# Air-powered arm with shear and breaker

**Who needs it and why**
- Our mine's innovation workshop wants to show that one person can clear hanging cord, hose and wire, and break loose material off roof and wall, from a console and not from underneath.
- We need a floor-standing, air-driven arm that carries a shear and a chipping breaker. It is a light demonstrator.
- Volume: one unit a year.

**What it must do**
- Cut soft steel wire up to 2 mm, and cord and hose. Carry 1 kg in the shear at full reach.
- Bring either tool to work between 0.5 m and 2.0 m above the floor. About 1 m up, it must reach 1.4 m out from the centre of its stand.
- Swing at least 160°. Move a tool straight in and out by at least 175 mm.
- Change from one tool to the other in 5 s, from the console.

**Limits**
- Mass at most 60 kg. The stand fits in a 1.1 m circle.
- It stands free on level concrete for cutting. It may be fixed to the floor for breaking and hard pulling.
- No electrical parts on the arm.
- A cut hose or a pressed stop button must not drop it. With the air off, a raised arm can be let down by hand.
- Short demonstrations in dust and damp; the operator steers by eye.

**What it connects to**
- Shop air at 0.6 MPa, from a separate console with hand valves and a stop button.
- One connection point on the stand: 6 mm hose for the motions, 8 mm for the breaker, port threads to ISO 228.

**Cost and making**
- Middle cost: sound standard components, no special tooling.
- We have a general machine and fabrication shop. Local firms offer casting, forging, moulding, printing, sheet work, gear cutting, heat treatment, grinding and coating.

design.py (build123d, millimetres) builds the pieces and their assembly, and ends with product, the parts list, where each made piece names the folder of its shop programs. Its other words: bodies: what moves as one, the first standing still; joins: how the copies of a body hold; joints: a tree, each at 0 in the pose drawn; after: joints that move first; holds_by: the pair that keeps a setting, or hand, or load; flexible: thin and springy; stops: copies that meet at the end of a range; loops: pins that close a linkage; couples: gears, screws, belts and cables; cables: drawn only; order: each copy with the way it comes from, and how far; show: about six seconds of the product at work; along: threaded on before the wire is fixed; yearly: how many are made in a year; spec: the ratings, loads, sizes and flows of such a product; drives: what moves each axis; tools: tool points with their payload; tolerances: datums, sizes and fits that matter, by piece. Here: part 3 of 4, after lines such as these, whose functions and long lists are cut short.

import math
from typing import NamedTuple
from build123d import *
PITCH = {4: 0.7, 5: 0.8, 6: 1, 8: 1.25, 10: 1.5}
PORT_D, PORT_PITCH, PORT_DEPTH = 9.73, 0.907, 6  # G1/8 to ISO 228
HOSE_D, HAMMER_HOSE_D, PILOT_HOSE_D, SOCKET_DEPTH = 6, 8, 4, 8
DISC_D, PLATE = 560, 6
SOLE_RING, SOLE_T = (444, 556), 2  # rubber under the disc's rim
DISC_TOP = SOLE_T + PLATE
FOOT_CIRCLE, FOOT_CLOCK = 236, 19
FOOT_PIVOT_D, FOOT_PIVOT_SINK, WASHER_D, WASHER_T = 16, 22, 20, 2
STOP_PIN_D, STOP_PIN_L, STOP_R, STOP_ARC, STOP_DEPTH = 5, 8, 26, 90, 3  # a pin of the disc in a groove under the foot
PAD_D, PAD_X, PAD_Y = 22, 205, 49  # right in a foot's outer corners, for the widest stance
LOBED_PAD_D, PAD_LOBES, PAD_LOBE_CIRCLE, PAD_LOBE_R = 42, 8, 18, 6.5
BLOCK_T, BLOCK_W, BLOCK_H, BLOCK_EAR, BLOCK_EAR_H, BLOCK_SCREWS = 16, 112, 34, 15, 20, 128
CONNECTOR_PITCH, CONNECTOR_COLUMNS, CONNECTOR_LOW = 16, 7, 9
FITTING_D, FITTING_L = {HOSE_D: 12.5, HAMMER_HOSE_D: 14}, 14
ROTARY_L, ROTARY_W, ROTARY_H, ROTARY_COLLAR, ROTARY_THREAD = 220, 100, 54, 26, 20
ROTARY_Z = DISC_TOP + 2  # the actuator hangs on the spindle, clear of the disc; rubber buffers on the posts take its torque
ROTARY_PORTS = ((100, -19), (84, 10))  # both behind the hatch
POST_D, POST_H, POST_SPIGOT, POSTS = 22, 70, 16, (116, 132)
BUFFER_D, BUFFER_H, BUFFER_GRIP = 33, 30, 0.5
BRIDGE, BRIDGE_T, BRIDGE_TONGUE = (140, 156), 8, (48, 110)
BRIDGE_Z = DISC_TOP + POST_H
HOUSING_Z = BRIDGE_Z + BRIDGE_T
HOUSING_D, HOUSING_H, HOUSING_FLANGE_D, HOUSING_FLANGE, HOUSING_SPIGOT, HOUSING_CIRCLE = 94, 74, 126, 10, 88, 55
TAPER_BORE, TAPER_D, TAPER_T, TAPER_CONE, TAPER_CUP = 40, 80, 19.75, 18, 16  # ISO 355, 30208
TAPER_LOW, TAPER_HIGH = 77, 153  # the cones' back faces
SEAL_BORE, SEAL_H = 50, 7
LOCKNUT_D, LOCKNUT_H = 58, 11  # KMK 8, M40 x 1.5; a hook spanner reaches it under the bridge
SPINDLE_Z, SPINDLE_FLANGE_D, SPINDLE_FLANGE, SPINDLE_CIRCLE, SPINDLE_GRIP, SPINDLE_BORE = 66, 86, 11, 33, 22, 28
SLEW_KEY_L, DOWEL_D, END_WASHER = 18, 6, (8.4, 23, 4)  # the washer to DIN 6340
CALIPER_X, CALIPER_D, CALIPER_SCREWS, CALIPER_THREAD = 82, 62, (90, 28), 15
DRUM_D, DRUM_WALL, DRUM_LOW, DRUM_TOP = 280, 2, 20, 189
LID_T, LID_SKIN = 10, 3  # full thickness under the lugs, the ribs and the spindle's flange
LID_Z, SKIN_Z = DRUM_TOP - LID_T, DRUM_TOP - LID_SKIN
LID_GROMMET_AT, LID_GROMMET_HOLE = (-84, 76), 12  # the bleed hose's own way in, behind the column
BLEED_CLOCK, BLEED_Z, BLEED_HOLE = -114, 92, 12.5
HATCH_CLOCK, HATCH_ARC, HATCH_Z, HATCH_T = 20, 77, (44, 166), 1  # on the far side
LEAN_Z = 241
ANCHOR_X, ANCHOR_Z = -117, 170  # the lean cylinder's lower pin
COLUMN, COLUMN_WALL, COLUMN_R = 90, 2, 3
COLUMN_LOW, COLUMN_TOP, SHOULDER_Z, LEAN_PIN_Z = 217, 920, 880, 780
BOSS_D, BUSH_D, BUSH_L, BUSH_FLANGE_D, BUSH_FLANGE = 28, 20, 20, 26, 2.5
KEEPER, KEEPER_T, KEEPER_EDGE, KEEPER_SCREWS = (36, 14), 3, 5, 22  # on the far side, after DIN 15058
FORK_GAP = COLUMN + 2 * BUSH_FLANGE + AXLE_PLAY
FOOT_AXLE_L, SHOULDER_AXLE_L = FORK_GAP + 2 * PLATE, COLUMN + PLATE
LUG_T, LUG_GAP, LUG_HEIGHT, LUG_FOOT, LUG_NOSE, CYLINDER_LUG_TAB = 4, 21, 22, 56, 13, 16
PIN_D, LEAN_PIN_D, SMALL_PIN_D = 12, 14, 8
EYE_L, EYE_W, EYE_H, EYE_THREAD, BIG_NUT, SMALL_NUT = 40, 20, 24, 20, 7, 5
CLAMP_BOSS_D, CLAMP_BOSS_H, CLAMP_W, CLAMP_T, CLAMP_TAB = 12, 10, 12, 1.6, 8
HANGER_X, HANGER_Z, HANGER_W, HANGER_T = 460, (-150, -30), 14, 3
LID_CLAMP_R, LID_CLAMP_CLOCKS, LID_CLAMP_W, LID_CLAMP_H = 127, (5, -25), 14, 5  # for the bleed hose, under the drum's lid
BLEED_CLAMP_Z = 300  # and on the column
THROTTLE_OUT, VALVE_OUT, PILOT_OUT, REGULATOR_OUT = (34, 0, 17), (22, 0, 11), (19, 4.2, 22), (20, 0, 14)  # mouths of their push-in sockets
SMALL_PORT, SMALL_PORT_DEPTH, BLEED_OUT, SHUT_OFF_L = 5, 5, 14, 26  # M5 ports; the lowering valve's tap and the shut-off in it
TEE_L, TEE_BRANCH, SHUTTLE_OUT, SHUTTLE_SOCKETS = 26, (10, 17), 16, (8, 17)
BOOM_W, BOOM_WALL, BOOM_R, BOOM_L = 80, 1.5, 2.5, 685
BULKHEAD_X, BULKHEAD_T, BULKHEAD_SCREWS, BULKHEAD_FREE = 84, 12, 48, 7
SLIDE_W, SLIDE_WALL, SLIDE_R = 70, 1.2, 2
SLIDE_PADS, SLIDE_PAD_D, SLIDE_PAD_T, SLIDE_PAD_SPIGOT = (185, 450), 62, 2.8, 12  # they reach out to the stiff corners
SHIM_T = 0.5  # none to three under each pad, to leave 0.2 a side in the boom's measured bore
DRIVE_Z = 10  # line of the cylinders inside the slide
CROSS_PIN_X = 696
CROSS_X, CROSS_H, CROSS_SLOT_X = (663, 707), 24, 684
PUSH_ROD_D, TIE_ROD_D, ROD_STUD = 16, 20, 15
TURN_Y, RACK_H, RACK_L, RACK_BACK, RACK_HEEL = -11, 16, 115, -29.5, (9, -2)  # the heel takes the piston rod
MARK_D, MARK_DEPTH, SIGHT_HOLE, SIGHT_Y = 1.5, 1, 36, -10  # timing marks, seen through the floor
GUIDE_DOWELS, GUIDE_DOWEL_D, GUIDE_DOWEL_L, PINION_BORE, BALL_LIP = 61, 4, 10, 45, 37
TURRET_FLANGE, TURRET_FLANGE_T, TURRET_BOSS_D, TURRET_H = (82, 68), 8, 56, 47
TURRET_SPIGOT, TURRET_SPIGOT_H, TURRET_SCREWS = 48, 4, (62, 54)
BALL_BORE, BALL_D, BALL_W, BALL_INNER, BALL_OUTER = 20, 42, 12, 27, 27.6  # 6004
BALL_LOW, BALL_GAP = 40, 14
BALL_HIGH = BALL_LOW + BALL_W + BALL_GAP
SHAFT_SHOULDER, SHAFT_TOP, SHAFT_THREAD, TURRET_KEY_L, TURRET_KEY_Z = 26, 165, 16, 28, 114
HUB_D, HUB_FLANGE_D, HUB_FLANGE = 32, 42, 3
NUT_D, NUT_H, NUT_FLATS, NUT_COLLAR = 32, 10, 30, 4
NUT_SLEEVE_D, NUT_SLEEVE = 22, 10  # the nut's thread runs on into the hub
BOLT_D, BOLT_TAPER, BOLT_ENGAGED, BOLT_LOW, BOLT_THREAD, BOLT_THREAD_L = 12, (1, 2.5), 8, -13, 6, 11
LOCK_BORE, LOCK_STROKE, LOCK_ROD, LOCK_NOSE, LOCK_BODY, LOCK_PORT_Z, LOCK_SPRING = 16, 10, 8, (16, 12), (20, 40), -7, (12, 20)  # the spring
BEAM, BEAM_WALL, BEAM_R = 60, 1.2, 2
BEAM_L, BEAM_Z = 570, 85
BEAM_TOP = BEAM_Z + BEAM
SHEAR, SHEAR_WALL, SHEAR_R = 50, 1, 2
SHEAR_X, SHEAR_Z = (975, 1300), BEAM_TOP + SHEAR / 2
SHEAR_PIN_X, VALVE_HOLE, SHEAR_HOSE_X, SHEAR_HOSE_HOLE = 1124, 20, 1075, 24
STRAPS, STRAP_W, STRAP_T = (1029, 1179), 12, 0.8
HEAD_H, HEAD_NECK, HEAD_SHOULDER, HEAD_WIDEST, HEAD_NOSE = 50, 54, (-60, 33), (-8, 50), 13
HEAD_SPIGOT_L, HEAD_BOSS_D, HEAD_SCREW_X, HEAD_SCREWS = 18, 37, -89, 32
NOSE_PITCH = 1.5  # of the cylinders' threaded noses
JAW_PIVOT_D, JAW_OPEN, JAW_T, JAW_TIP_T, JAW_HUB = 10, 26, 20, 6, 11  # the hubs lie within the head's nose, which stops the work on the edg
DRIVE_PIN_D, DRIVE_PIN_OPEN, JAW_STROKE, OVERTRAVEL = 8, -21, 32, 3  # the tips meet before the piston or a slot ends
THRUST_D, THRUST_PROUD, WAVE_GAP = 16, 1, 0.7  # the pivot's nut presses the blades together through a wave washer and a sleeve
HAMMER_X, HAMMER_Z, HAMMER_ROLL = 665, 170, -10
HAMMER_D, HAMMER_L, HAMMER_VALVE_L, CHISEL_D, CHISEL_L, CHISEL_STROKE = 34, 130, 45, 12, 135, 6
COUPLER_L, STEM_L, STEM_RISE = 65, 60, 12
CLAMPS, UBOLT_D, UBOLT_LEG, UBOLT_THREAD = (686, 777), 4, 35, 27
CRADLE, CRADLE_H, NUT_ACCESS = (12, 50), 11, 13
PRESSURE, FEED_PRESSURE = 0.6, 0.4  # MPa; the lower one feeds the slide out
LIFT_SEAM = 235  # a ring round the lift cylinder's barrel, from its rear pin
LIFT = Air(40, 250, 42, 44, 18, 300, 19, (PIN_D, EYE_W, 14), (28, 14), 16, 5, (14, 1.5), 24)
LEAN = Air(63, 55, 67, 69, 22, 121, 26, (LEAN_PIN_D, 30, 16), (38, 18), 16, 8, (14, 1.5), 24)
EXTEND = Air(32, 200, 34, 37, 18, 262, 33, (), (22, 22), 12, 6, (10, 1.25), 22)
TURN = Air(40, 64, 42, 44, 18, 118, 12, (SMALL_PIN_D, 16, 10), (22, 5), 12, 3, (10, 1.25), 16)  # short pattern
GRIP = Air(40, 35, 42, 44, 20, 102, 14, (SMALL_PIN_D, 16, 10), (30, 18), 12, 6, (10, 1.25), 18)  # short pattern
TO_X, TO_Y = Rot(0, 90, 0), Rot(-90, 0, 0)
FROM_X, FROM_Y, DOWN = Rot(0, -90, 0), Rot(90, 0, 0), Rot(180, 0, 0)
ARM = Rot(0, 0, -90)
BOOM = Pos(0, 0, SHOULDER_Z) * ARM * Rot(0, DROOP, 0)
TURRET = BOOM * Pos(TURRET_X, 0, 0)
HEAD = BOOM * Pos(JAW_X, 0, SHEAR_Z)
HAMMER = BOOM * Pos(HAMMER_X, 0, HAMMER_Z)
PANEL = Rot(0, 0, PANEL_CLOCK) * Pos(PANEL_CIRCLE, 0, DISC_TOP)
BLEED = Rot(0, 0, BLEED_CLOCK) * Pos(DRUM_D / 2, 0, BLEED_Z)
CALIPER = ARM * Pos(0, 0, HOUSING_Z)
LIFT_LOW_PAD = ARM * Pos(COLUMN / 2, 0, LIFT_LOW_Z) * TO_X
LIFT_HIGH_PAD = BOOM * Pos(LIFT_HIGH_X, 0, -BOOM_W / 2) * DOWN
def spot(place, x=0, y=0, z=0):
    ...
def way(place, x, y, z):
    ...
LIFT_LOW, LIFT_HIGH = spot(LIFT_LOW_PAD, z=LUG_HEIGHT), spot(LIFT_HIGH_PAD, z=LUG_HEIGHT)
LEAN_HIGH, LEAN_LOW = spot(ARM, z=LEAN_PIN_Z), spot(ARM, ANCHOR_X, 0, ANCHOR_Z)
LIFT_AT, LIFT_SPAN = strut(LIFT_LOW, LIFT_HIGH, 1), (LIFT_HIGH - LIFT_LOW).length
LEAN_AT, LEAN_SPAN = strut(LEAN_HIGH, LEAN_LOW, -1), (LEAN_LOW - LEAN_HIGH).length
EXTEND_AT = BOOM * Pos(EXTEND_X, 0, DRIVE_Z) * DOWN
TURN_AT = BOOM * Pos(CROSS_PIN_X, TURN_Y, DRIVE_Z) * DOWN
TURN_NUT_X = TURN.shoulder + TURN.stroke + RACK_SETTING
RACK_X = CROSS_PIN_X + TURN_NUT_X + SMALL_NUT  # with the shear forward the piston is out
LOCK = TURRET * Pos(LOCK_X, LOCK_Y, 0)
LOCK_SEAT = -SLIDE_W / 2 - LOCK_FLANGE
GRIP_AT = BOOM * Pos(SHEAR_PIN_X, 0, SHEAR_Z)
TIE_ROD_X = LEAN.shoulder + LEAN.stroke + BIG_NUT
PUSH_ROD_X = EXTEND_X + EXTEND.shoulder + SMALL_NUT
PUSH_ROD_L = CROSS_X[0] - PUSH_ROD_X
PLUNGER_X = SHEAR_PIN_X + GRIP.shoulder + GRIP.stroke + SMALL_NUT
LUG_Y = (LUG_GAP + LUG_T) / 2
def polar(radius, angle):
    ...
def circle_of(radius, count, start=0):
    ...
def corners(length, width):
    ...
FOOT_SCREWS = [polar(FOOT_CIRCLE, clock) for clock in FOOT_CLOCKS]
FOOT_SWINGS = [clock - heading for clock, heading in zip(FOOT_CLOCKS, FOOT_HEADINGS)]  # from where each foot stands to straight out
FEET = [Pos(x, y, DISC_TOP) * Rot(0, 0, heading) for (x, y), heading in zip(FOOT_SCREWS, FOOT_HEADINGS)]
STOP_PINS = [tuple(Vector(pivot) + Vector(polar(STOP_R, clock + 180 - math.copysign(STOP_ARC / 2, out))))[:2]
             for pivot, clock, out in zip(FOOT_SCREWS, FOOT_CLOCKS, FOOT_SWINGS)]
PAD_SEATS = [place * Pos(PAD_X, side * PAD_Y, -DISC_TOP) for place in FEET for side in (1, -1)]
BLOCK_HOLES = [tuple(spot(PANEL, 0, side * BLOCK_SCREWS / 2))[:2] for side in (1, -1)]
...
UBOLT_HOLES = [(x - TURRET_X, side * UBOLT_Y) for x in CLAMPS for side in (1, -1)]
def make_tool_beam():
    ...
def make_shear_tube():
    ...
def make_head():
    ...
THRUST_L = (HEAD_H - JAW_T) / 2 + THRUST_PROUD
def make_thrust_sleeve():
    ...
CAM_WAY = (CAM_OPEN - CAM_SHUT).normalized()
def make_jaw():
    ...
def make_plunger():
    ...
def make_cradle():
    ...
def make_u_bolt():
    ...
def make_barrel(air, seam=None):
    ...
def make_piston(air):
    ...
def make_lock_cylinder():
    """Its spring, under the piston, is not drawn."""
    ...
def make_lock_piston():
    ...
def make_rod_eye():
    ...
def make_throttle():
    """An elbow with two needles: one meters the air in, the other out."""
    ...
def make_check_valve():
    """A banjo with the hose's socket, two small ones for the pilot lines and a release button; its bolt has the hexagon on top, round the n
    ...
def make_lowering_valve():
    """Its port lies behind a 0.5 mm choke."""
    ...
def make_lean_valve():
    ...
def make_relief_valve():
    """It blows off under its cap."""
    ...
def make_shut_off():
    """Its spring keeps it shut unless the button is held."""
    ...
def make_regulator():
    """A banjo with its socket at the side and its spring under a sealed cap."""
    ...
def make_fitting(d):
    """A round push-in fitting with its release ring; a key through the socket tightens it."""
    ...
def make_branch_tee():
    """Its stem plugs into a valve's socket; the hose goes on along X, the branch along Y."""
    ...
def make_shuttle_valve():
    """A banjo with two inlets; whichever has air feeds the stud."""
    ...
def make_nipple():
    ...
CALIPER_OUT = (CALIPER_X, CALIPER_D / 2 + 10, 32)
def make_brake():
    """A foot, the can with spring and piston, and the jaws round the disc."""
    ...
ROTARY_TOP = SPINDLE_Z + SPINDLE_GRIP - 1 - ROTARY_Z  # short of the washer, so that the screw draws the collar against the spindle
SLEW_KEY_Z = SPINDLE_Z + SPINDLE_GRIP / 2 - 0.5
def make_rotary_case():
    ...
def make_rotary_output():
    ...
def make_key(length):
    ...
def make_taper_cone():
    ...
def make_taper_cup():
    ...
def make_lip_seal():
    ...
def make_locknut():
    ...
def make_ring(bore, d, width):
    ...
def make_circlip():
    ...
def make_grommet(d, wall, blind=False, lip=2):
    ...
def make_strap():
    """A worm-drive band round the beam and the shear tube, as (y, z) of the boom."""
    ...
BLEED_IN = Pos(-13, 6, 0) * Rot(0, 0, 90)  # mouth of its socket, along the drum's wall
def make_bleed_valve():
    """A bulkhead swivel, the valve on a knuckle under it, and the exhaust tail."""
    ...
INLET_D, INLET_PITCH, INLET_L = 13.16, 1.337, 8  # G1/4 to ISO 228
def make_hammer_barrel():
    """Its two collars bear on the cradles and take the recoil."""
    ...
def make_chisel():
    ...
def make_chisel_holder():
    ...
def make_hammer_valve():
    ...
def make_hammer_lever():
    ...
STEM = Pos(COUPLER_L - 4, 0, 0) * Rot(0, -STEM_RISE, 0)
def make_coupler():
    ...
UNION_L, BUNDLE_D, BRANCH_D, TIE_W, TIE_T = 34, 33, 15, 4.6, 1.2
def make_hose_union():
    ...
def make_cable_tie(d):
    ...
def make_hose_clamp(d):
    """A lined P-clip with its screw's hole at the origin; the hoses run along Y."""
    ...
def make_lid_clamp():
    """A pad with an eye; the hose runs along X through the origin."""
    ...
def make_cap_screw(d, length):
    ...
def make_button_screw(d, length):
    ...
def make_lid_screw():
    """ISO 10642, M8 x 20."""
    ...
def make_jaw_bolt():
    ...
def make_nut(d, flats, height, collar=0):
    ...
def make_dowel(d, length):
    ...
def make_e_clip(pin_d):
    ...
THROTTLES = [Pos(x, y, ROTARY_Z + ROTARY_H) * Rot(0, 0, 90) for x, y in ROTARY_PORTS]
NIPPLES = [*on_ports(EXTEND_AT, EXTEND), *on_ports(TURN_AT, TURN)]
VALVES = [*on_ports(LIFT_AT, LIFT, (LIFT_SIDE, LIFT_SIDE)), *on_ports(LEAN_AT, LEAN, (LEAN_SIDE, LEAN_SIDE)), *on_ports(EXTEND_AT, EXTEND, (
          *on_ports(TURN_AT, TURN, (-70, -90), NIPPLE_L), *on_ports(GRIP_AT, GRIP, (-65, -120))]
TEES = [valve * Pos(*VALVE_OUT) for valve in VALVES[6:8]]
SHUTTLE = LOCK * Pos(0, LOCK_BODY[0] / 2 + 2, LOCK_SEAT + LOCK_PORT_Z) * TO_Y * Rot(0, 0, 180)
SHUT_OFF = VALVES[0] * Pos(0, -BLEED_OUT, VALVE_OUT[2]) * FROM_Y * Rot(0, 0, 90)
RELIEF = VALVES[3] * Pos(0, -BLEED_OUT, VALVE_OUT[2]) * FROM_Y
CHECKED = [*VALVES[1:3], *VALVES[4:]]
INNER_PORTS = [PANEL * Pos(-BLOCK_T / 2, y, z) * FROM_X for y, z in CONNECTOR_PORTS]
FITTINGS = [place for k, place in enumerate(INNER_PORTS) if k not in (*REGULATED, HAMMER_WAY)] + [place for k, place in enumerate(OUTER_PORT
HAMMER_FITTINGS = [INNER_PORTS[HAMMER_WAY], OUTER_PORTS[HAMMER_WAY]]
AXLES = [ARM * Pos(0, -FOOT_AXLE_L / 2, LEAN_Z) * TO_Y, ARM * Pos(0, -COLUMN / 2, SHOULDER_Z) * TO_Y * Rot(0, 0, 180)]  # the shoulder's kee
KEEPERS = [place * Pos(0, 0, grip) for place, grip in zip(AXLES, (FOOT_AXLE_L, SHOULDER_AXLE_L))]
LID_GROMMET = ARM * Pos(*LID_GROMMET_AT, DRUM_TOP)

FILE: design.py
HATCH_SEATS = [Rot(0, 0, HATCH_CLOCK + angle) * Pos(DRUM_D / 2 + HATCH_T, 0, z) * TO_X for angle, z in HATCH_SCREWS]
LUG_PINS = [Pos(pin) * ARM * Pos(0, -LUG_PIN.grip / 2, 0) * TO_Y * Rot(0, 0, -90) for pin in (LEAN_LOW, LIFT_LOW, LIFT_HIGH)]
LEAN_PIN_AT = ARM * Pos(0, -COLUMN / 2, LEAN_PIN_Z) * TO_Y
SHEAR_PIN_AT = GRIP_AT * Pos(0, -SHEAR / 2, 0) * TO_Y
CROSS_PIN_AT = BOOM * Pos(CROSS_PIN_X, -SLIDE_W / 2, DRIVE_Z) * TO_Y
ACROSS = Plane.YZ.location  # a piece drawn as (y, z)
SIDES = ((1, TO_Y), (-1, FROM_Y))

# Hoses. A station is (body, point) or (body, point, direction).
def arm(body, x, y, z):
    return body, spot(BOOM, x, y, z)


def through(body, place, length):
    """Straight through a fitting that lies along its X."""
    return [(body, spot(place, end * length / 2), way(place, 1, 0, 0)) for end in (-1, 1)]


def aimed(point, along):
    return Plane(point, x_dir=along, z_dir=Vector(along).cross(Vector(0.6, 0.8, 0))).location


def plugged(body, mouth, lead=4):
    """The end of a hose in a push-in socket whose mouth opens along X."""
    return [(body, spot(mouth, x), way(mouth, -1, 0, 0)) for x in (lead, -SOCKET_DEPTH)]


def unplugged(body, mouth, lead=4):
    """The start of a hose in such a socket."""
    return [(body, point, -along) for _, point, along in plugged(body, mouth, lead)[::-1]]


def into(body, valve, lead=4):
    return plugged(body, VALVES[valve] * Pos(*VALVE_OUT), lead)


def out_of(port):
    """From the connector's inner face upward; the lower row passes in front of the upper."""
    place = INNER_PORTS[port]
    if port in REGULATED:
        mouth = place * Pos(*REGULATOR_OUT)
        return [*unplugged("base", mouth), ("base", spot(mouth, 24), UP)]
    bend = 24 if port < CONNECTOR_COLUMNS else 38
    return [*unplugged("base", place * Pos(0, 0, FITTING_L) * FROM_X), ("base", spot(place, bend, 0, FITTING_L + 4 + bend), UP)]


def headed(stations):
    """Every station with a direction: its own if given, or else the mean of the directions of the chords beside it."""
    points = [Vector(s[1]) for s in stations]
    chords = [(b - a).normalized() for a, b in zip(points, points[1:])]
    return [(s[0], p, Vector(s[2]).normalized() if len(s) > 2 else (before + after).normalized())
            for s, p, before, after in zip(stations, points, chords[:1] + chords, chords + chords[-1:])]


def strand(path, offset):
    """One hose of a bundle that follows path."""
    out, side = [], Vector(0.3, 1, 0.1)
    for body, point, along in headed(path):
        side = (side - along * side.dot(along)).normalized()
        out.append((body, point + side * offset[0] + along.cross(side) * offset[1], along))
    return out


def coil(body, axis, turns, phase):
    """A heat-set coil about a bowed axis, given by its two ends and the corner between them."""
    a, b, c = (spot(BOOM, *p) for p in axis)
    out, side = [], Vector(0, 0, 1)
    for k in range(round(4 * turns) + 1):
        t = k / (4 * turns)
        middle, along = a * (1 - t) ** 2 + b * 2 * t * (1 - t) + c * t * t, ((b - a) * (1 - t) + (c - b) * t) * 2
        side = (side - along.normalized() * side.dot(along.normalized())).normalized()
        across, (x, y) = side.cross(along.normalized()), polar(COIL_R, phase + 90 * k)
        out.append((body, middle + side * x + across * y, across * x - side * y + along / (2 * math.pi * turns)))
    return out


def hose(*stations, d=HOSE_D):
    return {"d": d, "finish": "#3f66d4 plastic", "through": [[body, [round(v, 2) for v in p], [round(v, 4) for v in t]] for body, p, t in headed(stations)]}


def clamped(number, offset=(0, 0)):
    """Straight through a hose clamp."""
    body, seat, d = HOSE_CLAMPS[number]
    place = seat * Pos(d / 2 + CLAMP_T + CLAMP_TAB + offset[0], 0, d / 2 + CLAMP_T + offset[1])
    return through(body, place * Rot(0, 0, -90), CLAMP_W + 4)


def seat(point, toward):
    return Plane(point, toward, FAR).location


COIL_R, BUNDLE_CLAMP = 32, 22
FAR, UP, FRONT = Vector(1, 0, 0), Vector(0, 0, 1), Vector(0, -1, 0)
HANGER = seat(spot(BOOM, HANGER_X, BOOM_W / 2, HANGER_Z[0]), way(BOOM, 0, 0, -1))
CLAMP_BOSSES = [seat((COLUMN / 2, 4, 515), (0, -1, 0)), seat(spot(BOOM, 120, BOOM_W / 2, 0), way(BOOM, 0, 0, -1)), seat(spot(BOOM, 1083, BEAM / 2, 100), way(BOOM, 1, 0, 0))]
ON_BOSS = Pos(0, 0, CLAMP_BOSS_H)
HOSE_CLAMPS = [("column", CLAMP_BOSSES[0] * ON_BOSS, BUNDLE_CLAMP), ("boom", CLAMP_BOSSES[1] * ON_BOSS, BUNDLE_CLAMP),  # body, seat, bore
               ("boom", HANGER * Pos(0, 0, HANGER_T), BUNDLE_CLAMP), ("beam", CLAMP_BOSSES[2] * ON_BOSS, BRANCH_D)]
# The bundle loops out beside the drum, which lets it slew and lean, and climbs the column's far side.
TRUNK = [("base", (125, 175, 190)), ("base", (185, 115, 255)), ("base", (255, 15, 238)), ("base", (300, -85, 200)), ("base", (255, -175, 185)),
         ("drum", (155, -150, 232)), ("column", (95, -105, 295)), ("column", (74, -50, 395)), *clamped(0)]
# It bows round the shoulder's axis: 480 mm lie between two clamps that the raised boom parts by 400.
SHOULDER_BOW = [("column", (72, 12, 640)), ("column", (76, 52, 770)), ("column", (74, 0, 862)), *clamped(1)]
ALONG_BOOM = [arm("boom", 185, 66, -52), arm("boom", 235, 66, -130), arm("boom", 300, 62, -185), arm("boom", 380, 58, -178), *clamped(2)]
# Lift, lean, extension, turret and jaws in pairs, and the hammer in the middle
LAYS = [polar(13.5, 22.5), polar(13.5, 67.5), *circle_of(8, 8), (0, 0)]
BRANCH_LAYS = [*[polar((BRANCH_D - HOSE_D) / 2, side * 45) for side in (1, -1)], ((HAMMER_HOSE_D - BRANCH_D) / 2, 0)]
STRANDS = [[*out_of(port), *strand([*TRUNK, *SHOULDER_BOW, *ALONG_BOOM], lay)] for port, lay in zip(ARM_WAYS, LAYS)]
AT_COLUMN, AT_SHOULDER = 3 + len(TRUNK), 3 + len(TRUNK) + len(SHOULDER_BOW)
NEAR_COIL = ((690, 55, -375), (770, 45, -350), (800, 5, -250))
MIDDLE_COIL = ((745, 25, -250), (850, 45, -235), (862, -5, -142))
FRONT_COIL = ((1176, -25, -92), (1160, 65, -125), (1108, 72, -35))
UNIONS = [("boom", aimed(spot(BOOM, 630, 50, -385), way(BOOM, 0.6, 0, -0.8))), ("boom", aimed(spot(BOOM, 715, 45, -245), way(BOOM, 0.5, -0.1, -0.8))),
          ("beam", aimed(spot(BOOM, 1116, 18, -140), way(BOOM, 1, -0.2, 0))), ("beam", aimed(spot(BOOM, 1084, 0, 238), way(BOOM, 0, -0.9, -0.45))),
          ("beam", aimed(spot(BOOM, 1116, -8, 240), way(BOOM, 0.1, -1, 0.1))), ("drum", aimed((82, -80, 232), (-0.7, 0, 1)))]
TIES = [(body, aimed(point, along)) for body, point, along in (headed(TRUNK)[k] for k in (2, 4, 5, 6))]
SMALL_TIES = [("boom", aimed(spot(BOOM, 581, 50, -190), way(BOOM, 1, 0, -0.15))), ("beam", aimed(spot(BOOM, 1066, 20, -131), way(BOOM, 1, 0, 0)))]


def drum_hose(port, mouth, *between):
    """From the connector's inner face, under the drum's wall."""
    start = INNER_PORTS[DRUM_WAYS[port]] * Pos(0, 0, FITTING_L) * FROM_X
    return hose(*unplugged("base", start), *[("base", p) for p in between], *plugged("base", mouth))

def pilot_hoses(body, first, reach):
    """Two arches between a cylinder's valves: the inlet of each opens the other."""
    mouth, apart, high = PILOT_OUT
    for side in (1, -1):
        start, end = VALVES[first] * Pos(mouth, side * apart, high), VALVES[first + 1] * Pos(mouth, -side * apart, high)
        bulge = reach * (spot(end) - spot(start)).length ** 0.5
        arch = Bezier(spot(start), spot(start, bulge), spot(end, bulge), spot(end))
        yield hose(*unplugged(body, start, 0), *[(body, arch @ t, arch % t) for t in (0.15, 0.5, 0.85)], *plugged(body, end, 0), d=PILOT_HOSE_D)


def turret_hose(k, *rest):
    drop = through("boom", UNIONS[0][1], UNION_L) if k == 0 else [arm("boom", 612, 60, -345)]
    return hose(*STRANDS[6 + k], arm("boom", 535 + 6 * k, 50 + 8 * k, -225), *drop, *coil("boom", NEAR_COIL, 7 - k / 2, 270 + 180 * k), *rest, *plugged("slide", TEES[k] * Pos(TEE_L, 0, 0)))


def lock_hose(k, *between):
    """From a turret hose's tee to the lock's shuttle valve."""
    branch = TEES[k] * Pos(*TEE_BRANCH, 0) * Rot(0, 0, 90)
    return hose(*unplugged("slide", branch), *[arm("slide", *p) for p in between], *plugged("slide", SHUTTLE * Pos(SHUTTLE_OUT, 0, SHUTTLE_SOCKETS[1 - k])), d=PILOT_HOSE_D)


def tool_hose(k, *rest, d=HOSE_D):
    """Down from the boom, through the coil that lets it extend, and through the one that lets the turret turn."""
    first, second = [through(body, place * Pos(0, *BRANCH_LAYS[k]), TIE_W) for body, place in SMALL_TIES]
    drop = through("boom", UNIONS[1][1], UNION_L) if k == 0 else []
    span = through("beam", UNIONS[2][1], UNION_L) if k == 0 else []
    return hose(*STRANDS[8 + k], *first, *drop, *coil("boom", MIDDLE_COIL, 4.5 - k / 3, 240 + 120 * k), *second, *span, *coil("beam", FRONT_COIL, 6 - k / 3, 240 + 120 * k),
                arm("beam", 1102 + 8 * (1 - k), 60, 45), *clamped(3, BRANCH_LAYS[k]), *rest, d=d)


STEM_END = HAMMER * Pos(HAMMER_L + HAMMER_VALVE_L, 0, 0) * STEM * Pos(STEM_L, 0, 0)
BLEED_CLAMP = Plane((COLUMN / 2 + LID_CLAMP_H, 0, BLEED_CLAMP_Z), -FRONT, -FAR).location
LID_CLAMPS = [Rot(0, 0, clock) * Pos(LID_CLAMP_R, 0, SKIN_Z - LID_CLAMP_H) * Rot(0, 0, -90) for clock in LID_CLAMP_CLOCKS]
ROUND_DRUM = [*[station for place in LID_CLAMPS for station in through("drum", place, LID_CLAMP_W)],
              *[("drum", (*polar(LID_CLAMP_R, angle), z), (*polar(1, angle - 90), rise)) for angle, z, rise in ((-55, 155, -0.55), (-88, 106, -0.5))]]
HOSES = [
    hose(*STRANDS[0][:8], ("drum", (175, -135, 205)), ("drum", (122, -95, 203)), *through("drum", UNIONS[5][1], UNION_L), ("column", (62, -95, 335)), *into("lift barrel", 0)),
    hose(*STRANDS[1][:AT_COLUMN - 2], ("column", (72, -115, 505)), ("lift barrel", (62, -215, 590)), *into("lift barrel", 1)),
    hose(*STRANDS[2][:AT_COLUMN], ("column", (92, 20, 620)), ("column", (72, 66, 715)), *into("lean barrel", 2)),
    hose(*STRANDS[3][:AT_COLUMN], ("column", (84, 28, 585)), ("column", (68, 68, 628)), *into("lean barrel", 3)),
    hose(*STRANDS[4][:AT_SHOULDER], arm("boom", 165, 82, -42), arm("boom", 152, 88, -78), arm("boom", 114, 62, -72), *into("boom", 4)),
    hose(*STRANDS[5][:AT_SHOULDER], arm("boom", 186, 76, -12), arm("boom", 206, 62, -42), arm("boom", 180, 34, -58), *into("boom", 5)),
    turret_hose(0, arm("slide", 790, 30, -150), arm("slide", 756, 72, -88)),
    turret_hose(1, arm("slide", 812, 52, -150), arm("slide", 817, 74, -86)),
    lock_hose(0, (780, 11, -46), (817, 24, -42), (880, 44, -44)), lock_hose(1, (890, 28, -50)),
    tool_hose(0, arm("beam", 1138, 52, 170), arm("beam", 1104, 56, 232), *through("beam", UNIONS[3][1], UNION_L), arm("beam", 1110, -44, 208),
              arm("beam", 1170, -50, 203), *into("beam", 9)),
    tool_hose(1, arm("beam", 1116, 50, 175), *through("beam", UNIONS[4][1], UNION_L), arm("beam", 1145, -60, 225), *into("beam", 8, 0)),
    tool_hose(2, arm("beam", 1086, 56, 146), (*arm("beam", SHEAR_HOSE_X, SHEAR / 2 + 2, SHEAR_Z), Vector(-1, 0, 0)), (*arm("beam", 1040, -8, 174), way(BOOM, -1, 0, 0.1)),
              arm("beam", 1000, -2, 184), *[("beam", spot(STEM_END, x), way(STEM_END, -1, 0, 0)) for x in (6, -2)], d=HAMMER_HOSE_D),
    drum_hose(0, THROTTLES[0] * Pos(*THROTTLE_OUT), (84, 110, 13), (94, 82, 30), (100, 54, 72)),
    drum_hose(1, THROTTLES[1] * Pos(*THROTTLE_OUT), (76, 138, 13), (69, 113, 15), (74, 90, 42), (81, 74, 72)),
    drum_hose(2, CALIPER * Pos(*CALIPER_OUT) * Rot(0, 0, 90), (102, 108, 13), (119, 50, 13), (121, -15, 13), (110, -58, 26), (90, -68, 72), (74, -78, 108)),
    hose(*unplugged("lift barrel", SHUT_OFF * Pos(0, 0, SHUT_OFF_L) * FROM_X), ("column", (18, -76, 306)), ("column", (48, -64, 296)), ("column", (56, -34, 298)),
         *through("column", BLEED_CLAMP, LID_CLAMP_W), ("column", (58, 44, 296)), ("drum", (74, 84, 250)), *[("drum", spot(LID_GROMMET, z=z), -UP) for z in (6, -10)],
         ("drum", (88, 76, 155)), ("drum", (112, 50, 162)), *ROUND_DRUM, *plugged("drum", BLEED * BLEED_IN), d=PILOT_HOSE_D),
    *pilot_hoses("lift barrel", 0, 3.2), *pilot_hoses("lean barrel", 2, 4), *pilot_hoses("boom", 4, 6), *pilot_hoses("slide", 6, 4), *pilot_hoses("beam", 8, 3.6),
]

if __name__ == "__main__":
    foot, foot_pad, post, throttle, nipple = make_foot(), make_foot_pad(), make_post(), make_throttle(), make_nipple()
    anchor_rib, cylinder_lug, keeper, pad_shim = make_anchor_rib(), make_cylinder_lug(), make_keeper(), make_pad_shim()
    bush, pin_sleeve, lug_pin, slide_pad, rod_eye = make_bush(), make_pin_sleeve(), make_lug_pin(), make_slide_pad(), make_rod_eye()
    jaw, cradle, u_bolt, strap, buffer = make_jaw(), make_cradle(), make_u_bolt(), make_strap(), make_ring(POST_D - BUFFER_GRIP, BUFFER_D, BUFFER_H)
    cone, cup, check_valve, boom_clamp = make_taper_cone(), make_taper_cup(), make_check_valve(), make_hose_clamp(BUNDLE_CLAMP)
    inner_ring, outer_ring = make_ring(BALL_BORE, BALL_INNER, BALL_W), turned(ring_profile(BALL_OUTER, BALL_D, BALL_W))
    foot_screw, lid_screw, short_screw = make_button_screw(10, 12), make_lid_screw(), make_button_screw(5, 10)
    small_screw, disc_screw = make_button_screw(4, 6), make_button_screw(6, 12)
    foot_pivot, washer, clamp_boss, small_clip = make_foot_pivot(), make_ring(10.5, WASHER_D, WASHER_T), make_clamp_boss(), make_e_clip(SMALL_PIN_D)
    bridge_screw, block_screw, turret_screw = make_cap_screw(8, 20), make_cap_screw(5, 25), make_cap_screw(5, 16)
    big_nut, small_nut, clamp_nut = make_nut(14, 21, BIG_NUT), make_nut(10, 16, SMALL_NUT), make_nut(4, 7, 3.2, 1.8)
    lid_dowel, stop_pin, guide_dowel = make_dowel(DOWEL_D, 14), make_dowel(STOP_PIN_D, STOP_PIN_L), make_dowel(GUIDE_DOWEL_D, GUIDE_DOWEL_L)
    lug_clip, lid_clamp, union, tie, small_tie = make_e_clip(PIN_D), make_lid_clamp(), make_hose_union(), make_cable_tie(BUNDLE_D), make_cable_tie(BRANCH_D)
    fitting, hammer_fitting, regulator, tee = make_fitting(HOSE_D), make_fitting(HAMMER_HOSE_D), make_regulator(), make_branch_tee()
    lock_socket, cradle_nut = make_lock_socket(), make_nut(4, 7, 3.2)
    pad_seats = [BOOM * Pos(face + Vector(x, 0, 0)) * turn for x in SLIDE_PADS for face, turn in SLIDE_FACES]
    under_head = HEAD * Pos(0, 0, -JAW_T / 2) * DOWN
    tapers = (Pos(0, 0, TAPER_LOW), Pos(0, 0, TAPER_HIGH) * DOWN)
    keyed = TURRET * Rot(0, 0, 90)
    rolled = HAMMER * Rot(HAMMER_ROLL, 0, 0)

    assembly = Compound(children=[
        Pos(0, 0, SOLE_T) * make_base_disc(),  # Base disc-1
        Pos() * make_sole(),  # Sole-1
        *[place * foot for place in FEET],  # Foot
        *[place * foot_pad for place in PAD_SEATS[:-1]],  # Foot pad
        PAD_SEATS[-1] * make_lobed_pad(),  # Lobed pad-1
        *[Pos(x, y, SOLE_T) * foot_pivot for x, y in FOOT_SCREWS],  # Foot pivot
        *[Pos(x, y, SOLE_T + 0.5) * stop_pin for x, y in STOP_PINS],  # Stop pin
        *[place * Pos(0, 0, PLATE) * washer for place in FEET],  # Foot washer
        *[place * Pos(0, 0, PLATE + WASHER_T) * foot_screw for place in FEET],  # Foot screw
        *[Pos(x, y, DISC_TOP) * post for x, y in corners(*POSTS)],  # Post
        *[Pos(x, y, DISC_TOP) * buffer for x, y in corners(*POSTS)],  # Buffer
        PANEL * ACROSS * make_hose_connector(),  # Hose connector-1
        *[Pos(x, y, DISC_TOP + BLOCK_EAR_H) * block_screw for x, y in BLOCK_HOLES],  # Block screw
        *[place * fitting for place in FITTINGS],  # Hose fitting
        *[place * hammer_fitting for place in HAMMER_FITTINGS],  # Hammer hose fitting
        INNER_PORTS[REGULATED[0]] * regulator,  # Lift regulator-1
        INNER_PORTS[REGULATED[1]] * regulator,  # Lowering regulator-1
        INNER_PORTS[REGULATED[2]] * regulator,  # Lean regulator-1
        Pos(0, 0, ROTARY_Z) * make_rotary_case(),  # Slew actuator-1
        ARM * Pos(0, 0, ROTARY_Z) * make_rotary_output(),  # Slew output-1
        ARM * Pos(0, 0, SLEW_KEY_Z) * make_key(SLEW_KEY_L),  # Slew key-1
        Pos(0, 0, SPINDLE_Z + SPINDLE_GRIP) * make_ring(*END_WASHER),  # Output washer-1
        Pos(0, 0, SPINDLE_Z + SPINDLE_GRIP + END_WASHER[2]) * bridge_screw,  # Output screw-1
        Pos(0, 0, BRIDGE_Z) * make_bridge_plate(),  # Bridge plate-1
        *[Pos(x, y, HOUSING_Z) * bridge_screw for x, y in corners(*POSTS)],  # Bridge screw
        Pos(0, 0, HOUSING_Z) * make_bearing_housing(),  # Bearing housing-1
        *[Pos(x, y, HOUSING_Z + HOUSING_FLANGE) * bridge_screw for x, y in HOUSING_SCREWS],  # Bridge screw
        CALIPER * make_brake(),  # Slew brake-1
        *[CALIPER * Pos(x, y, -BRIDGE_T) * DOWN * bridge_screw for x, y in CALIPER_HOLES],  # Bridge screw
        *[place * cup for place in tapers],  # Slew bearing cup
        *[place * cone for place in tapers],  # Slew bearing cone
        Pos(0, 0, HOUSING_Z + HOUSING_H - SEAL_H) * make_lip_seal(),  # Lip seal-1
        ARM * Pos(0, 0, SPINDLE_Z) * make_spindle(),  # Spindle-1
        ARM * Pos(0, 0, BRAKE_Z) * make_brake_disc(),  # Brake disc-1
        *[ARM * Pos(x, y, BRAKE_Z) * DOWN * disc_screw for x, y in BRAKE_SCREWS],  # Disc screw
        Pos(0, 0, TAPER_LOW - LOCKNUT_H) * make_locknut(),  # Locknut-1
        *[ARM * Pos(x, y, LID_Z - 8.5) * lid_dowel for x, y in LID_DOWELS],  # Lid dowel
        ARM * Pos(0, 0, LID_Z) * make_drum_lid(),  # Drum lid-1
        *[ARM * Pos(x, y, DRUM_TOP) * lid_screw for x, y in LID_SCREWS],  # Lid screw
        LID_GROMMET * make_grommet(LID_GROMMET_HOLE, LID_SKIN, lip=1),  # Lid grommet-1
        Rot(0, 0, BLEED_CLOCK) * Pos(0, 0, DRUM_LOW) * make_drum_wall(),  # Drum wall-1
        Rot(0, 0, HATCH_CLOCK) * Pos(0, 0, HATCH_Z[0]) * make_hatch(),  # Hatch-1
        *[place * small_screw for place in HATCH_SEATS],  # Small screw
        BLEED * make_bleed_valve(),  # Bleed valve-1
        BLEED * Pos(-DRUM_WALL - 0.4, 0, 0) * FROM_X * make_nut(12, 18, 6),  # Bleed nut-1
        ARM * Pos(0, -FORK_GAP / 2, LEAN_Z) * FROM_Y * make_column_lug(),  # Column lug-1
        ARM * Pos(0, FOOT_AXLE_L / 2, LEAN_Z) * FROM_Y * make_keeper_lug(),  # Keeper lug-1
        *[ARM * Pos(ANCHOR_X, side * LUG_Y + LUG_T / 2, ANCHOR_Z) * FROM_Y * anchor_rib for side in (1, -1)],  # Anchor rib
        AXLES[0] * make_foot_axle(),  # Foot axle-1
        *[place * keeper for place in KEEPERS],  # Keeper
        *[place * Pos(x, y, KEEPER_T) * short_screw for place in KEEPERS for x, y in KEEPER_HOLES],  # Keeper screw
        ARM * make_column(),  # Column-1
        KEEPERS[1] * DOWN * make_keeper_pad(),  # Keeper pad-1
        ARM * Pos(0, -COLUMN / 2, LEAN_Z) * TO_Y * make_foot_boss(),  # Foot boss-1
        *[ARM * Pos(0, -side * (COLUMN / 2 + BUSH_FLANGE), LEAN_Z) * turn * bush for side, turn in SIDES],  # Bush
        *[ARM * Pos(0, -side * COLUMN / 2, LEAN_PIN_Z) * turn * pin_sleeve for side, turn in SIDES],  # Pin sleeve
        LEAN_PIN_AT * make_lean_pin(),  # Lean pin-1
        LEAN_PIN_AT * Pos(0, 0, LEAN_PIN.clip_at) * make_e_clip(LEAN_PIN_D),  # Lean pin clip-1
        LEAN_AT * make_barrel(LEAN),  # Lean cylinder-1
        LEAN_AT * Pos(LEAN.stroke, 0, 0) * make_piston(LEAN),  # Lean piston-1
        *[LEAN_AT * Pos(x, 0, 0) * TO_X * big_nut for x in (TIE_ROD_X - BIG_NUT, LEAN_SPAN - EYE_L - BIG_NUT)],  # Rod nut
        LEAN_AT * Pos(TIE_ROD_X, 0, 0) * TO_X * make_tie_rod(),  # Tie rod-1
        *[place * Pos(span, 0, 0) * rod_eye for place, span in ((LEAN_AT, LEAN_SPAN), (LIFT_AT, LIFT_SPAN))],  # Rod eye
        LIFT_LOW_PAD * make_column_pad(),  # Column pad-1
        LIFT_HIGH_PAD * make_lug_pad(),  # Lug pad-1
        *[place * Pos(0, side * LUG_Y + LUG_T / 2, LUG_HEIGHT) * FROM_Y * cylinder_lug for place in (LIFT_LOW_PAD, LIFT_HIGH_PAD) for side in (1, -1)],  # Cylinder lug
        *[place * lug_pin for place in LUG_PINS],  # Lug pin
        *[place * Pos(0, 0, LUG_PIN.clip_at) * lug_clip for place in LUG_PINS],  # Lug pin clip
        LIFT_AT * make_barrel(LIFT, LIFT_SEAM),  # Lift cylinder-1
        LIFT_AT * make_piston(LIFT),  # Lift piston-1
        LIFT_AT * Pos(LIFT_SPAN - EYE_L - BIG_NUT, 0, 0) * TO_X * big_nut,  # Rod nut-3
        AXLES[1] * make_shoulder_axle(),  # Shoulder axle-1
        BOOM * make_boom(),  # Boom-1
        BOOM * Pos(0, -BOOM_W / 2, 0) * TO_Y * make_shoulder_boss(),  # Shoulder boss-1
        *[BOOM * Pos(0, -side * (BOOM_W / 2 + BUSH_FLANGE), 0) * turn * bush for side, turn in SIDES],  # Bush
        BOOM * Pos(BULKHEAD_X, 0, 0) * ACROSS * make_bulkhead(),  # Bulkhead-1
        *[BOOM * Pos(BULKHEAD_MID, side * BULKHEAD_SCREWS / 2, -BOOM_W / 2) * DOWN * short_screw for side in (1, -1)],  # Short screw
        *[BOOM * Pos(BULKHEAD_MID, BOOM_W / 2, side * BULKHEAD_SCREWS / 2) * TO_Y * short_screw for side in (1, -1)],  # Short screw
        EXTEND_AT * make_barrel(EXTEND),  # Extension cylinder-1
        EXTEND_AT * Pos(-BULKHEAD_T, 0, 0) * FROM_X * make_nut(EXTEND.nose[0], 30, 8),  # Cylinder nut-1
        EXTEND_AT * make_piston(EXTEND),  # Extension piston-1
        EXTEND_AT * Pos(EXTEND.shoulder, 0, 0) * TO_X * small_nut,  # Small rod nut-1
        BOOM * Pos(PUSH_ROD_X, 0, DRIVE_Z) * TO_X * make_push_rod(),  # Push rod-1
        BOOM * make_slide_tube(),  # Slide tube-1
        *[place * pad_shim for place in pad_seats],  # Pad shim
        *[place * Pos(0, 0, SHIM_T) * slide_pad for place in pad_seats],  # Slide pad
        TURRET * Pos(0, SIGHT_Y, -SLIDE_W / 2) * DOWN * make_grommet(SIGHT_HOLE, SLIDE_WALL, blind=True),  # Slide grommet-1
        BOOM * Pos(0, 0, DRIVE_Z) * make_cross_head(),  # Cross head-1
        CROSS_PIN_AT * make_cross_pin(),  # Cross pin-1
        CROSS_PIN_AT * Pos(0, 0, CROSS_PIN.clip_at) * small_clip,  # Small pin clip-1
        TURN_AT * make_barrel(TURN),  # Turret cylinder-1
        TURN_AT * Pos(TURN.stroke, 0, 0) * make_piston(TURN),  # Turret piston-1
        TURN_AT * Pos(TURN_NUT_X, 0, 0) * TO_X * small_nut,  # Small rod nut-2
        TURN_AT * Pos(TURN_NUT_X, 0, 0) * FROM_X * make_stop_ring(),  # Stop ring-1
        BOOM * Pos(RACK_X, 0, DRIVE_Z) * make_rack(),  # Rack-1
        TURRET * make_rack_guide(),  # Rack guide-1
        *[TURRET * Pos(x, y, SLIDE_W / 2 - GUIDE_DOWEL_L) * guide_dowel for x, y in GUIDE_PINS],  # Guide dowel
        TURRET * Pos(0, 0, SLIDE_W / 2) * make_turret_housing(),  # Turret housing-1
        *[TURRET * Pos(x, y, SLIDE_W / 2 + TURRET_FLANGE_T) * turret_screw for x, y in corners(*TURRET_SCREWS)],  # Turret screw
        *[TURRET * Pos(0, 0, z) * outer_ring for z in (BALL_LOW, BALL_HIGH)],  # Turret bearing outer
        *[TURRET * Pos(0, 0, z) * inner_ring for z in (BALL_LOW, BALL_HIGH)],  # Turret bearing inner
        TURRET * Pos(0, 0, BALL_LOW + BALL_W) * make_outer_spacer(),  # Outer spacer-1
        TURRET * Pos(0, 0, BALL_LOW + BALL_W) * make_inner_spacer(),  # Inner spacer-1
        TURRET * Pos(0, 0, BALL_HIGH + BALL_W) * make_circlip(),  # Circlip-1
        TURRET * Pos(0, 0, BALL_HIGH + BALL_W) * make_hub_spacer(),  # Hub spacer-1
        keyed * make_turret_shaft(),  # Turret shaft-1
        keyed * Pos(0, 0, TURRET_KEY_Z) * make_key(TURRET_KEY_L),  # Turret key-1
        keyed * Pos(0, 0, BEAM_Z) * make_beam_hub(),  # Beam hub-1
        TURRET * Pos(0, 0, BEAM_TOP + HUB_FLANGE) * make_turret_nut(),  # Turret nut-1
        TURRET * Pos(0, 0, BEAM_Z + BEAM / 2) * make_tool_beam(),  # Tool beam-1
        *[TURRET * Pos(x, y, BEAM_Z) * lock_socket for x, y in LOCK_SOCKETS],  # Lock socket
        LOCK * Pos(0, 0, LOCK_SEAT) * make_lock_sleeve(),  # Lock sleeve-1
        LOCK * Pos(0, 0, LOCK_SEAT) * make_lock_cylinder(),  # Lock cylinder-1
        LOCK * Pos(0, 0, LOCK_SEAT) * make_lock_piston(),  # Lock piston-1
        LOCK * Pos(0, 0, BOLT_LOW) * make_lock_bolt(),  # Lock bolt-1
        SHUTTLE * make_shuttle_valve(),  # Shuttle valve-1
        *[place * tee for place in TEES],  # Branch tee
        BOOM * Pos(0, 0, SHEAR_Z) * make_shear_tube(),  # Shear tube-1
        BOOM * Pos(SHEAR_HOSE_X, SHEAR / 2, SHEAR_Z) * TO_Y * make_grommet(SHEAR_HOSE_HOLE, SHEAR_WALL),  # Shear grommet-1
        *[BOOM * Pos(x, 0, 0) * ACROSS * strap for x in STRAPS],  # Strap
        GRIP_AT * make_barrel(GRIP),  # Jaw cylinder-1
        GRIP_AT * Pos(GRIP.stroke, 0, 0) * make_piston(GRIP),  # Jaw piston-1
        GRIP_AT * Pos(GRIP.stroke + GRIP.shoulder, 0, 0) * TO_X * small_nut,  # Small rod nut-3
        SHEAR_PIN_AT * make_shear_pin(),  # Shear pin-1
        SHEAR_PIN_AT * Pos(0, 0, SHEAR_PIN.clip_at) * small_clip,  # Small pin clip-2
        BOOM * Pos(PLUNGER_X, 0, SHEAR_Z) * TO_X * make_plunger(),  # Plunger-1
        HEAD * Pos(DRIVE_PIN_OPEN, 0, -JAW_T / 2) * make_dowel(DRIVE_PIN_D, JAW_T),  # Drive pin-1
        HEAD * make_head(),  # Head-1
        *[HEAD * Pos(HEAD_SCREW_X, side * HEAD_SCREWS / 2, -SHEAR / 2) * DOWN * short_screw for side in (1, -1)],  # Short screw
        *[HEAD * flip * Rot(0, 0, JAW_OPEN) * jaw for flip in (Rot(), DOWN)],  # Jaw
        HEAD * Pos(0, 0, HEAD_H / 2) * make_jaw_bolt(),  # Jaw bolt-1
        under_head * make_thrust_sleeve(),  # Thrust sleeve-1
        under_head * Pos(0, 0, THRUST_L) * make_ring(8.4, 16, 0.5),  # Wave washer-1

        under_head * Pos(0, 0, THRUST_L + WAVE_GAP) * make_nut(8, 13, 6.8, 2.4),  # Jaw nut-1
        *[BOOM * Pos(x, 0, BEAM_TOP) * ACROSS * cradle for x in CLAMPS],  # Cradle
        *[BOOM * Pos(x, 0, HAMMER_Z) * u_bolt for x in CLAMPS],  # U-bolt
        *[TURRET * Pos(x, y, BEAM_TOP - BEAM_WALL) * DOWN * clamp_nut for x, y in UBOLT_HOLES],  # Clamp nut
        *[TURRET * Pos(x, y, BEAM_TOP + CRADLE_H) * cradle_nut for x, y in UBOLT_HOLES],  # Cradle nut
        rolled * make_hammer_barrel(),  # Hammer barrel-1
        rolled * make_chisel_holder(),  # Chisel holder-1
        rolled * make_chisel(),  # Chisel-1
        rolled * Pos(HAMMER_L, 0, 0) * make_hammer_valve(),  # Hammer valve-1
        rolled * Pos(HAMMER_L, 0, 0) * make_hammer_lever(),  # Hammer lever-1
        HAMMER * Pos(HAMMER_L + HAMMER_VALVE_L, 0, 0) * make_coupler(),  # Hammer coupler-1
        *[place * throttle for place in THROTTLES],  # Throttle
        *[place * nipple for place in NIPPLES],  # Nipple
        VALVES[0] * make_lowering_valve(),  # Lowering valve-1
        SHUT_OFF * make_shut_off(),  # Shut-off valve-1
        VALVES[3] * make_lean_valve(),  # Lean valve-1
        RELIEF * make_relief_valve(),  # Relief valve-1
        *[place * check_valve for place in CHECKED],  # Check valve
        *[place * clamp_boss for place in CLAMP_BOSSES],  # Clamp boss
        HANGER * make_hose_hanger(),  # Hose hanger-1
        HOSE_CLAMPS[0][1] * boom_clamp,  # Column hose clamp-1
        *[place * boom_clamp for _, place, _ in HOSE_CLAMPS[1:3]],  # Boom hose clamp
        HOSE_CLAMPS[3][1] * make_hose_clamp(BRANCH_D),  # Beam hose clamp-1
        *[place * Pos(0, 0, CLAMP_T) * short_screw for _, place, _ in HOSE_CLAMPS],  # Short screw
        *[place * lid_clamp for place in LID_CLAMPS],  # Lid hose clamp
        BLEED_CLAMP * lid_clamp,  # Bleed hose clamp-1
        *[place * union for _, place in UNIONS],  # Hose union
        *[place * tie for _, place in TIES],  # Cable tie
        *[place * small_tie for _, place in SMALL_TIES],  # Small cable tie
    ])


def xyz(v):
    return [round(c, 3) for c in v]


def each(name, *numbers):
    """Copies by number; two numbers in a tuple are a run."""
    return [f"{name}-{k}" for n in numbers for k in (range(n[0], n[1] + 1) if isinstance(n, tuple) else [n])]


def made(name, material, finish, **more):
    return {name: {"folder": name.lower().replace(" ", "_").replace("-", "_"), "material": material, "finish": finish, **more}}


def unit(name, finish, material, grams, *threads):
    return {"bought": name, "finish": finish, "material": material, "grams": grams, **({"threads": list(threads)} if threads else {})}


def thread(male, d, pitch, start, end):
    return {"male": male, "d": d, "pitch": pitch, "from": list(start), "to": list(end)}


def cylinder(name, air, barrel_grams, piston_grams, *more):
    label = f"double-acting air cylinder, bore {air.bore}, stroke {air.stroke}, 1 MPa" + ("" if air.eye else ", both ports at the rear")
    ports = [thread(False, PORT_D, PORT_PITCH, (x, 0, air.port_z), (x, 0, air.port_z - PORT_DEPTH)) for x in air.ports]
    rod = thread(True, *air.thread, (air.shoulder, 0, 0), (air.shoulder + air.stud, 0, 0))
    return {f"{name} cylinder": unit(label, "#c4c7c3 paint", "aluminium 6061-T6", barrel_grams, *ports, *more),
            f"{name} piston": unit(label, "chrome", "steel C45", piston_grams, rod)}


def swing(pivot, fixed, moving, stroke):
    """Degrees that a cylinder between two pins turns a link by."""
    a, b, span = (fixed - pivot).length, (moving - pivot).length, (moving - fixed).length
    angle = lambda c: math.degrees(math.acos((a * a + b * b - c * c) / (2 * a * b)))
    return math.floor(10 * abs(angle(span + stroke) - angle(span))) / 10


def torques(pivot, fixed, moving, stroke, force):
    """The least and the most N m that such a cylinder gives over its stroke."""
    a, b, span = (fixed - pivot).length, (moving - pivot).length, (moving - fixed).length
    lever = lambda c: math.sqrt(a * a - ((a * a + c * c - b * b) / (2 * c)) ** 2)
    given = [force * lever(span + stroke * k / 10) / 1000 for k in range(11)]
    return {"rated": math.floor(min(given)), "peak": math.floor(max(given))}


def folded(sense, lobed):
    """How far a foot folds from straight out, until its inner pad meets the disc's rim."""
    centres, r = (circle_of(PAD_LOBE_CIRCLE, PAD_LOBES), PAD_LOBE_R) if lobed else ([(0, 0)], PAD_D / 2)
    rounds = [Vector(PAD_X, sense * PAD_Y) + Vector(centre) for centre in centres]
    clear = lambda angle: all((Vector(FOOT_CIRCLE, 0) + centre.rotate(Axis.Z, sense * angle)).length >= DISC_D / 2 + r for centre in rounds)
    return sense * max(k / 4 for k in range(4 * STOP_ARC) if clear(k / 4))


def put(copies, along=None, travel=0, **more):
    return {"put": [copies] if isinstance(copies, str) else copies, **({"from": list(along), "travel": travel} if travel else {}), **more}


def group(name, steps, along=None, travel=0, **more):
    return [{"group": name, "steps": steps}, put("@" + name, along, travel, **more)]


OUT, OVER = way(BOOM, 1, 0, 0), way(BOOM, 0, 0, 1)
LEAN_WAY, LIFT_WAY = way(LEAN_AT, 1, 0, 0), way(LIFT_AT, 1, 0, 0)
SLOT_WAYS = [way(HEAD * flip * Rot(0, 0, JAW_OPEN), *CAM_WAY) for flip in (Rot(), DOWN)]
LEAN_STRUT = (Vector(0, 0, LEAN_Z), LEAN_LOW, LEAN_HIGH, -LEAN.stroke)
LIFT_STRUT = (Vector(0, 0, SHOULDER_Z), LIFT_LOW, LIFT_HIGH, LIFT.stroke)
LEAN_RANGE, LIFT_RANGE = swing(*LEAN_STRUT), swing(*LIFT_STRUT)
FOOT_FOLDS = [out + folded(-math.copysign(1, out), lobed=k == 4) for k, out in enumerate(FOOT_SWINGS, 1)]
FOOT_NAMES, FOOT_PADS = [f"foot {k}" for k in range(1, 5)], [*each("Foot pad", (1, 7)), "Lobed pad-1"]
STEEL, C45, CRMO, STAINLESS, ALUMINIUM = "mild steel S235", "steel C45", "alloy steel 42CrMo4", "stainless steel 304", "aluminium 6061-T6"
ORANGE, BLUE, BLACK, BLACKENED, ZINC = "#ec7f16 paint", "#2f6cb8 paint", "#232323 paint", "blackened steel", "zinc steel"
ROTARY = "shaft-mounted twin-rack rotary air actuator, bore 32, 180 deg, 23 N m at 0.6 MPa, with adjustable shock absorbers"
AIR_HAMMER = "straight air chipping hammer: percussion cylinder of bore 18, 0.6 MPa, with lock-on lever and moil point"
CHECK_VALVE = "pilot-operated check valve, pilot ratio 4:1, with one-way throttle and release button, G1/8 banjo for 6 mm hose, 1 MPa"
PORT_STUD = thread(True, PORT_D, PORT_PITCH, (0, 0, 0), (0, 0, 0.5 - PORT_DEPTH))
SMALL_STUD = thread(True, SMALL_PORT, PITCH[SMALL_PORT], (0, 0, 0), (0, 0, 1 - SMALL_PORT_DEPTH))
LOCK_CYLINDER = f"single-acting air cylinder, spring out, bore {LOCK_BORE}, stroke {LOCK_STROKE}, 1 MPa"
LOCK_PULL = int(PRESSURE * math.pi / 4 * (LOCK_BORE**2 - LOCK_ROD**2))
TAPER, BALL = "tapered roller bearing 30208", "BEARING 6004"


def on_hoses(body):
    hung = (("Hose union", UNIONS), ("Cable tie", TIES), ("Small cable tie", SMALL_TIES))
    return [f"{name}-{k}" for name, places in hung for k, (on, _) in enumerate(places, 1) if on == body]


def screw_in(name, places, *numbers):
    return [put(f"{name}-{n}", way(places[n - 1], 0, 0, 1), 45) for n in numbers]


def valves_in(*numbers):
    return screw_in("Check valve", CHECKED, *numbers)


def keep(number):
    """An axle's keeper and its screws."""
    return [put(f"Keeper-{number}", path=[xyz(way(KEEPERS[number - 1], 0, 1, 0) * 4), xyz(FAR * 30)]), put(each("Keeper screw", 2 * number - 1, 2 * number), FAR, 30)]


def pin_in(number):
    return [put(f"Lug pin-{number}", path=[xyz(FAR * -34.5), xyz(UP * -200 + FRONT * 100 * (number > 1))]), put(f"Lug pin clip-{number}", -UP, 200 if number == 1 else 40)]


def air_way(valve, place, air, x):
    """From a valve's mouth to the room in its cylinder."""
    mouth = spot(VALVES[valve] * Pos(*VALVE_OUT), -SOCKET_DEPTH - 2)
    return {"of": "air", "bar": 6, "in": xyz(mouth), "out": xyz(spot(place, x, (air.bore + air.rod) / 4)), "bore": 2.5}


product = {
    "name": "Air-powered shear and breaker arm",
    "yearly": 1,  # a one-off of a mine's workshop
    "pieces": {
        **made("Base disc", STEEL, BLUE), **made("Post", STEEL, BLUE), **made("Foot pivot", STEEL, BLUE), **made("Foot", STEEL, BLACK),
        **made("Foot pad", "rubber NR", "black rubber"), **made("Lobed pad", "rubber NR", "black rubber"), **made("Sole", "rubber NR", "black rubber"),
        **made("Hose connector", ALUMINIUM, "aluminium", threads=[thread(False, PORT_D, PORT_PITCH, (x, y, BLOCK_T / 2), (x, y, -BLOCK_T / 2)) for x, y in CONNECTOR_PORTS]),
        **made("Keeper pad", STEEL, ORANGE), **made("Lock sleeve", STAINLESS, "stainless steel"), **made("Lock bolt", CRMO, "steel"),
        **made("Lock socket", STEEL, ORANGE), **made("Stop ring", C45, "steel"),
        **made("Brake disc", STAINLESS, "stainless steel"), **made("Hatch", STEEL, BLUE), **made("Keeper lug", STEEL, BLUE), **made("Keeper", STEEL, ZINC),
        **made("Column pad", STEEL, ORANGE), **made("Hose hanger", STEEL, ORANGE), **made("Pad shim", "PET", "black plastic"), **made("Thrust sleeve", "phosphor bronze", "bronze"),
        **made("Bridge plate", STEEL, BLUE), **made("Bearing housing", ALUMINIUM, "aluminium"),
        **made("Spindle", C45, "steel", threads=[thread(True, TAPER_BORE, 1.5, (0, 0, 0), (0, 0, SPINDLE_THREAD_L))]),
        **made("Drum lid", STEEL, BLUE), **made("Drum wall", STEEL, BLUE), **made("Column lug", STEEL, BLUE), **made("Anchor rib", STEEL, BLUE),
        **made("Column", STEEL, ORANGE), **made("Foot boss", STEEL, ORANGE), **made("Pin sleeve", STEEL, ORANGE),
        **made("Lug pad", STEEL, ORANGE), **made("Cylinder lug", STEEL, ORANGE), **made("Bush", "phosphor bronze", "bronze"),
        **made("Foot axle", C45, "steel"), **made("Shoulder axle", C45, "steel"),
        **made("Lug pin", C45, ZINC), **made("Lean pin", C45, ZINC), **made("Shear pin", C45, ZINC), **made("Cross pin", C45, ZINC), **made("Clamp boss", STEEL, ORANGE),
        **made("Tie rod", ALUMINIUM, "aluminium"), **made("Boom", STEEL, ORANGE), **made("Shoulder boss", STEEL, ORANGE),
        **made("Bulkhead", ALUMINIUM, "aluminium"), **made("Slide tube", STAINLESS, "stainless steel"), **made("Slide pad", "acetal (POM)", "black plastic"),
        **made("Push rod", ALUMINIUM, "aluminium", threads=[thread(True, 10, PITCH[10], (0, 0, PUSH_ROD_L), (0, 0, PUSH_ROD_L + ROD_STUD))]),
        **made("Cross head", ALUMINIUM, "aluminium", threads=[thread(False, 10, PITCH[10], (CROSS_X[0], 0, 0), (CROSS_X[0] + CROSS_THREAD, 0, 0))]),
        **made("Rack", CRMO, "steel", threads=[thread(False, *TURN.thread, (0, TURN_Y, 0), (RACK_HEEL[0], TURN_Y, 0))]),
        **made("Rack guide", ALUMINIUM, "anodised aluminium"), **made("Turret housing", ALUMINIUM, "#14261f paint"),
        # Only the shaft's stub over the nut is painted; the rest is masked and greased
        **made("Turret shaft", CRMO, ORANGE, threads=[thread(True, SHAFT_THREAD, 1.5, (0, 0, SHAFT_STEP + 3), (0, 0, SHAFT_TOP))]),
        **made("Turret nut", "brass C360", "brass", threads=[thread(False, SHAFT_THREAD, 1.5, (0, 0, -NUT_SLEEVE), (0, 0, NUT_H))]),
        **made("Inner spacer", C45, "steel"), **made("Outer spacer", C45, "steel"), **made("Hub spacer", C45, "steel"),
        **made("Tool beam", STEEL, ORANGE), **made("Beam hub", STEEL, ORANGE), **made("Shear tube", STAINLESS, "stainless steel"),
        **made("Head", ALUMINIUM, "#2c2d30 paint"), **made("Jaw", CRMO, BLACKENED), **made("Plunger", C45, "steel"),
        **made("Cradle", ALUMINIUM, "aluminium"), **made("U-bolt", STAINLESS, "stainless steel"),
        **cylinder("Lean", LEAN, 790, 350), **cylinder("Lift", LIFT, 560, 540), **cylinder("Turret", TURN, 200, 130),
        **cylinder("Extension", EXTEND, 420, 300, thread(True, EXTEND.nose[0], NOSE_PITCH, (0, 0, 0), (-EXTEND.nose[1], 0, 0))),
        **cylinder("Jaw", GRIP, 220, 135, thread(True, GRIP.nose[0], NOSE_PITCH, (GRIP.front, 0, 0), (GRIP.front + GRIP.nose[1], 0, 0))),
        "Slew actuator": unit(ROTARY, "aluminium", ALUMINIUM, 2900,
                              *[thread(False, PORT_D, PORT_PITCH, (x, y, ROTARY_H), (x, y, ROTARY_H - PORT_DEPTH)) for x, y in ROTARY_PORTS]),
        "Slew output": unit(ROTARY, "steel", C45, 520, thread(False, 8, PITCH[8], (0, 0, ROTARY_TOP), (0, 0, ROTARY_TOP - ROTARY_THREAD))),
        "Slew brake": unit("spring-applied, air-released caliper brake for a 3 mm disc, clamping 1100 N: 60 N m on a 160 mm disc", "aluminium", ALUMINIUM, 700,
                           *[thread(False, 8, PITCH[8], (x, y, 0), (x, y, CALIPER_THREAD)) for x, y in CALIPER_HOLES]),
        "Buffer": unit("rubber bush 21.5 x 33 x 30, 70 Shore A", "black rubber", "rubber NR", 16),
        "Output washer": unit("hardened clamping washer DIN 6340 M8", BLACKENED, C45, 11), "Output screw": {"bought": "ISO4762 M8x20"},
        "Hammer barrel": unit(AIR_HAMMER, "chrome", C45, 560), "Chisel holder": unit(AIR_HAMMER, "#55545c paint", C45, 85),
        "Chisel": unit(AIR_HAMMER, "#5c5a62 paint", "tool steel O1", 120), "Hammer lever": unit(AIR_HAMMER, ZINC, "steel DC01", 22),
        "Hammer valve": unit(AIR_HAMMER, BLACK, ALUMINIUM, 85, thread(False, INLET_D, INLET_PITCH, (HAMMER_VALVE_L, 0, 0), (HAMMER_VALVE_L - INLET_L - 2, 0, 0))),
        "Hammer coupler": unit("quick coupling G1/4 with swivel stem for 8 mm hose", "chrome", C45, 110, thread(True, INLET_D, INLET_PITCH, (0, 0, 0), (-INLET_L, 0, 0))),
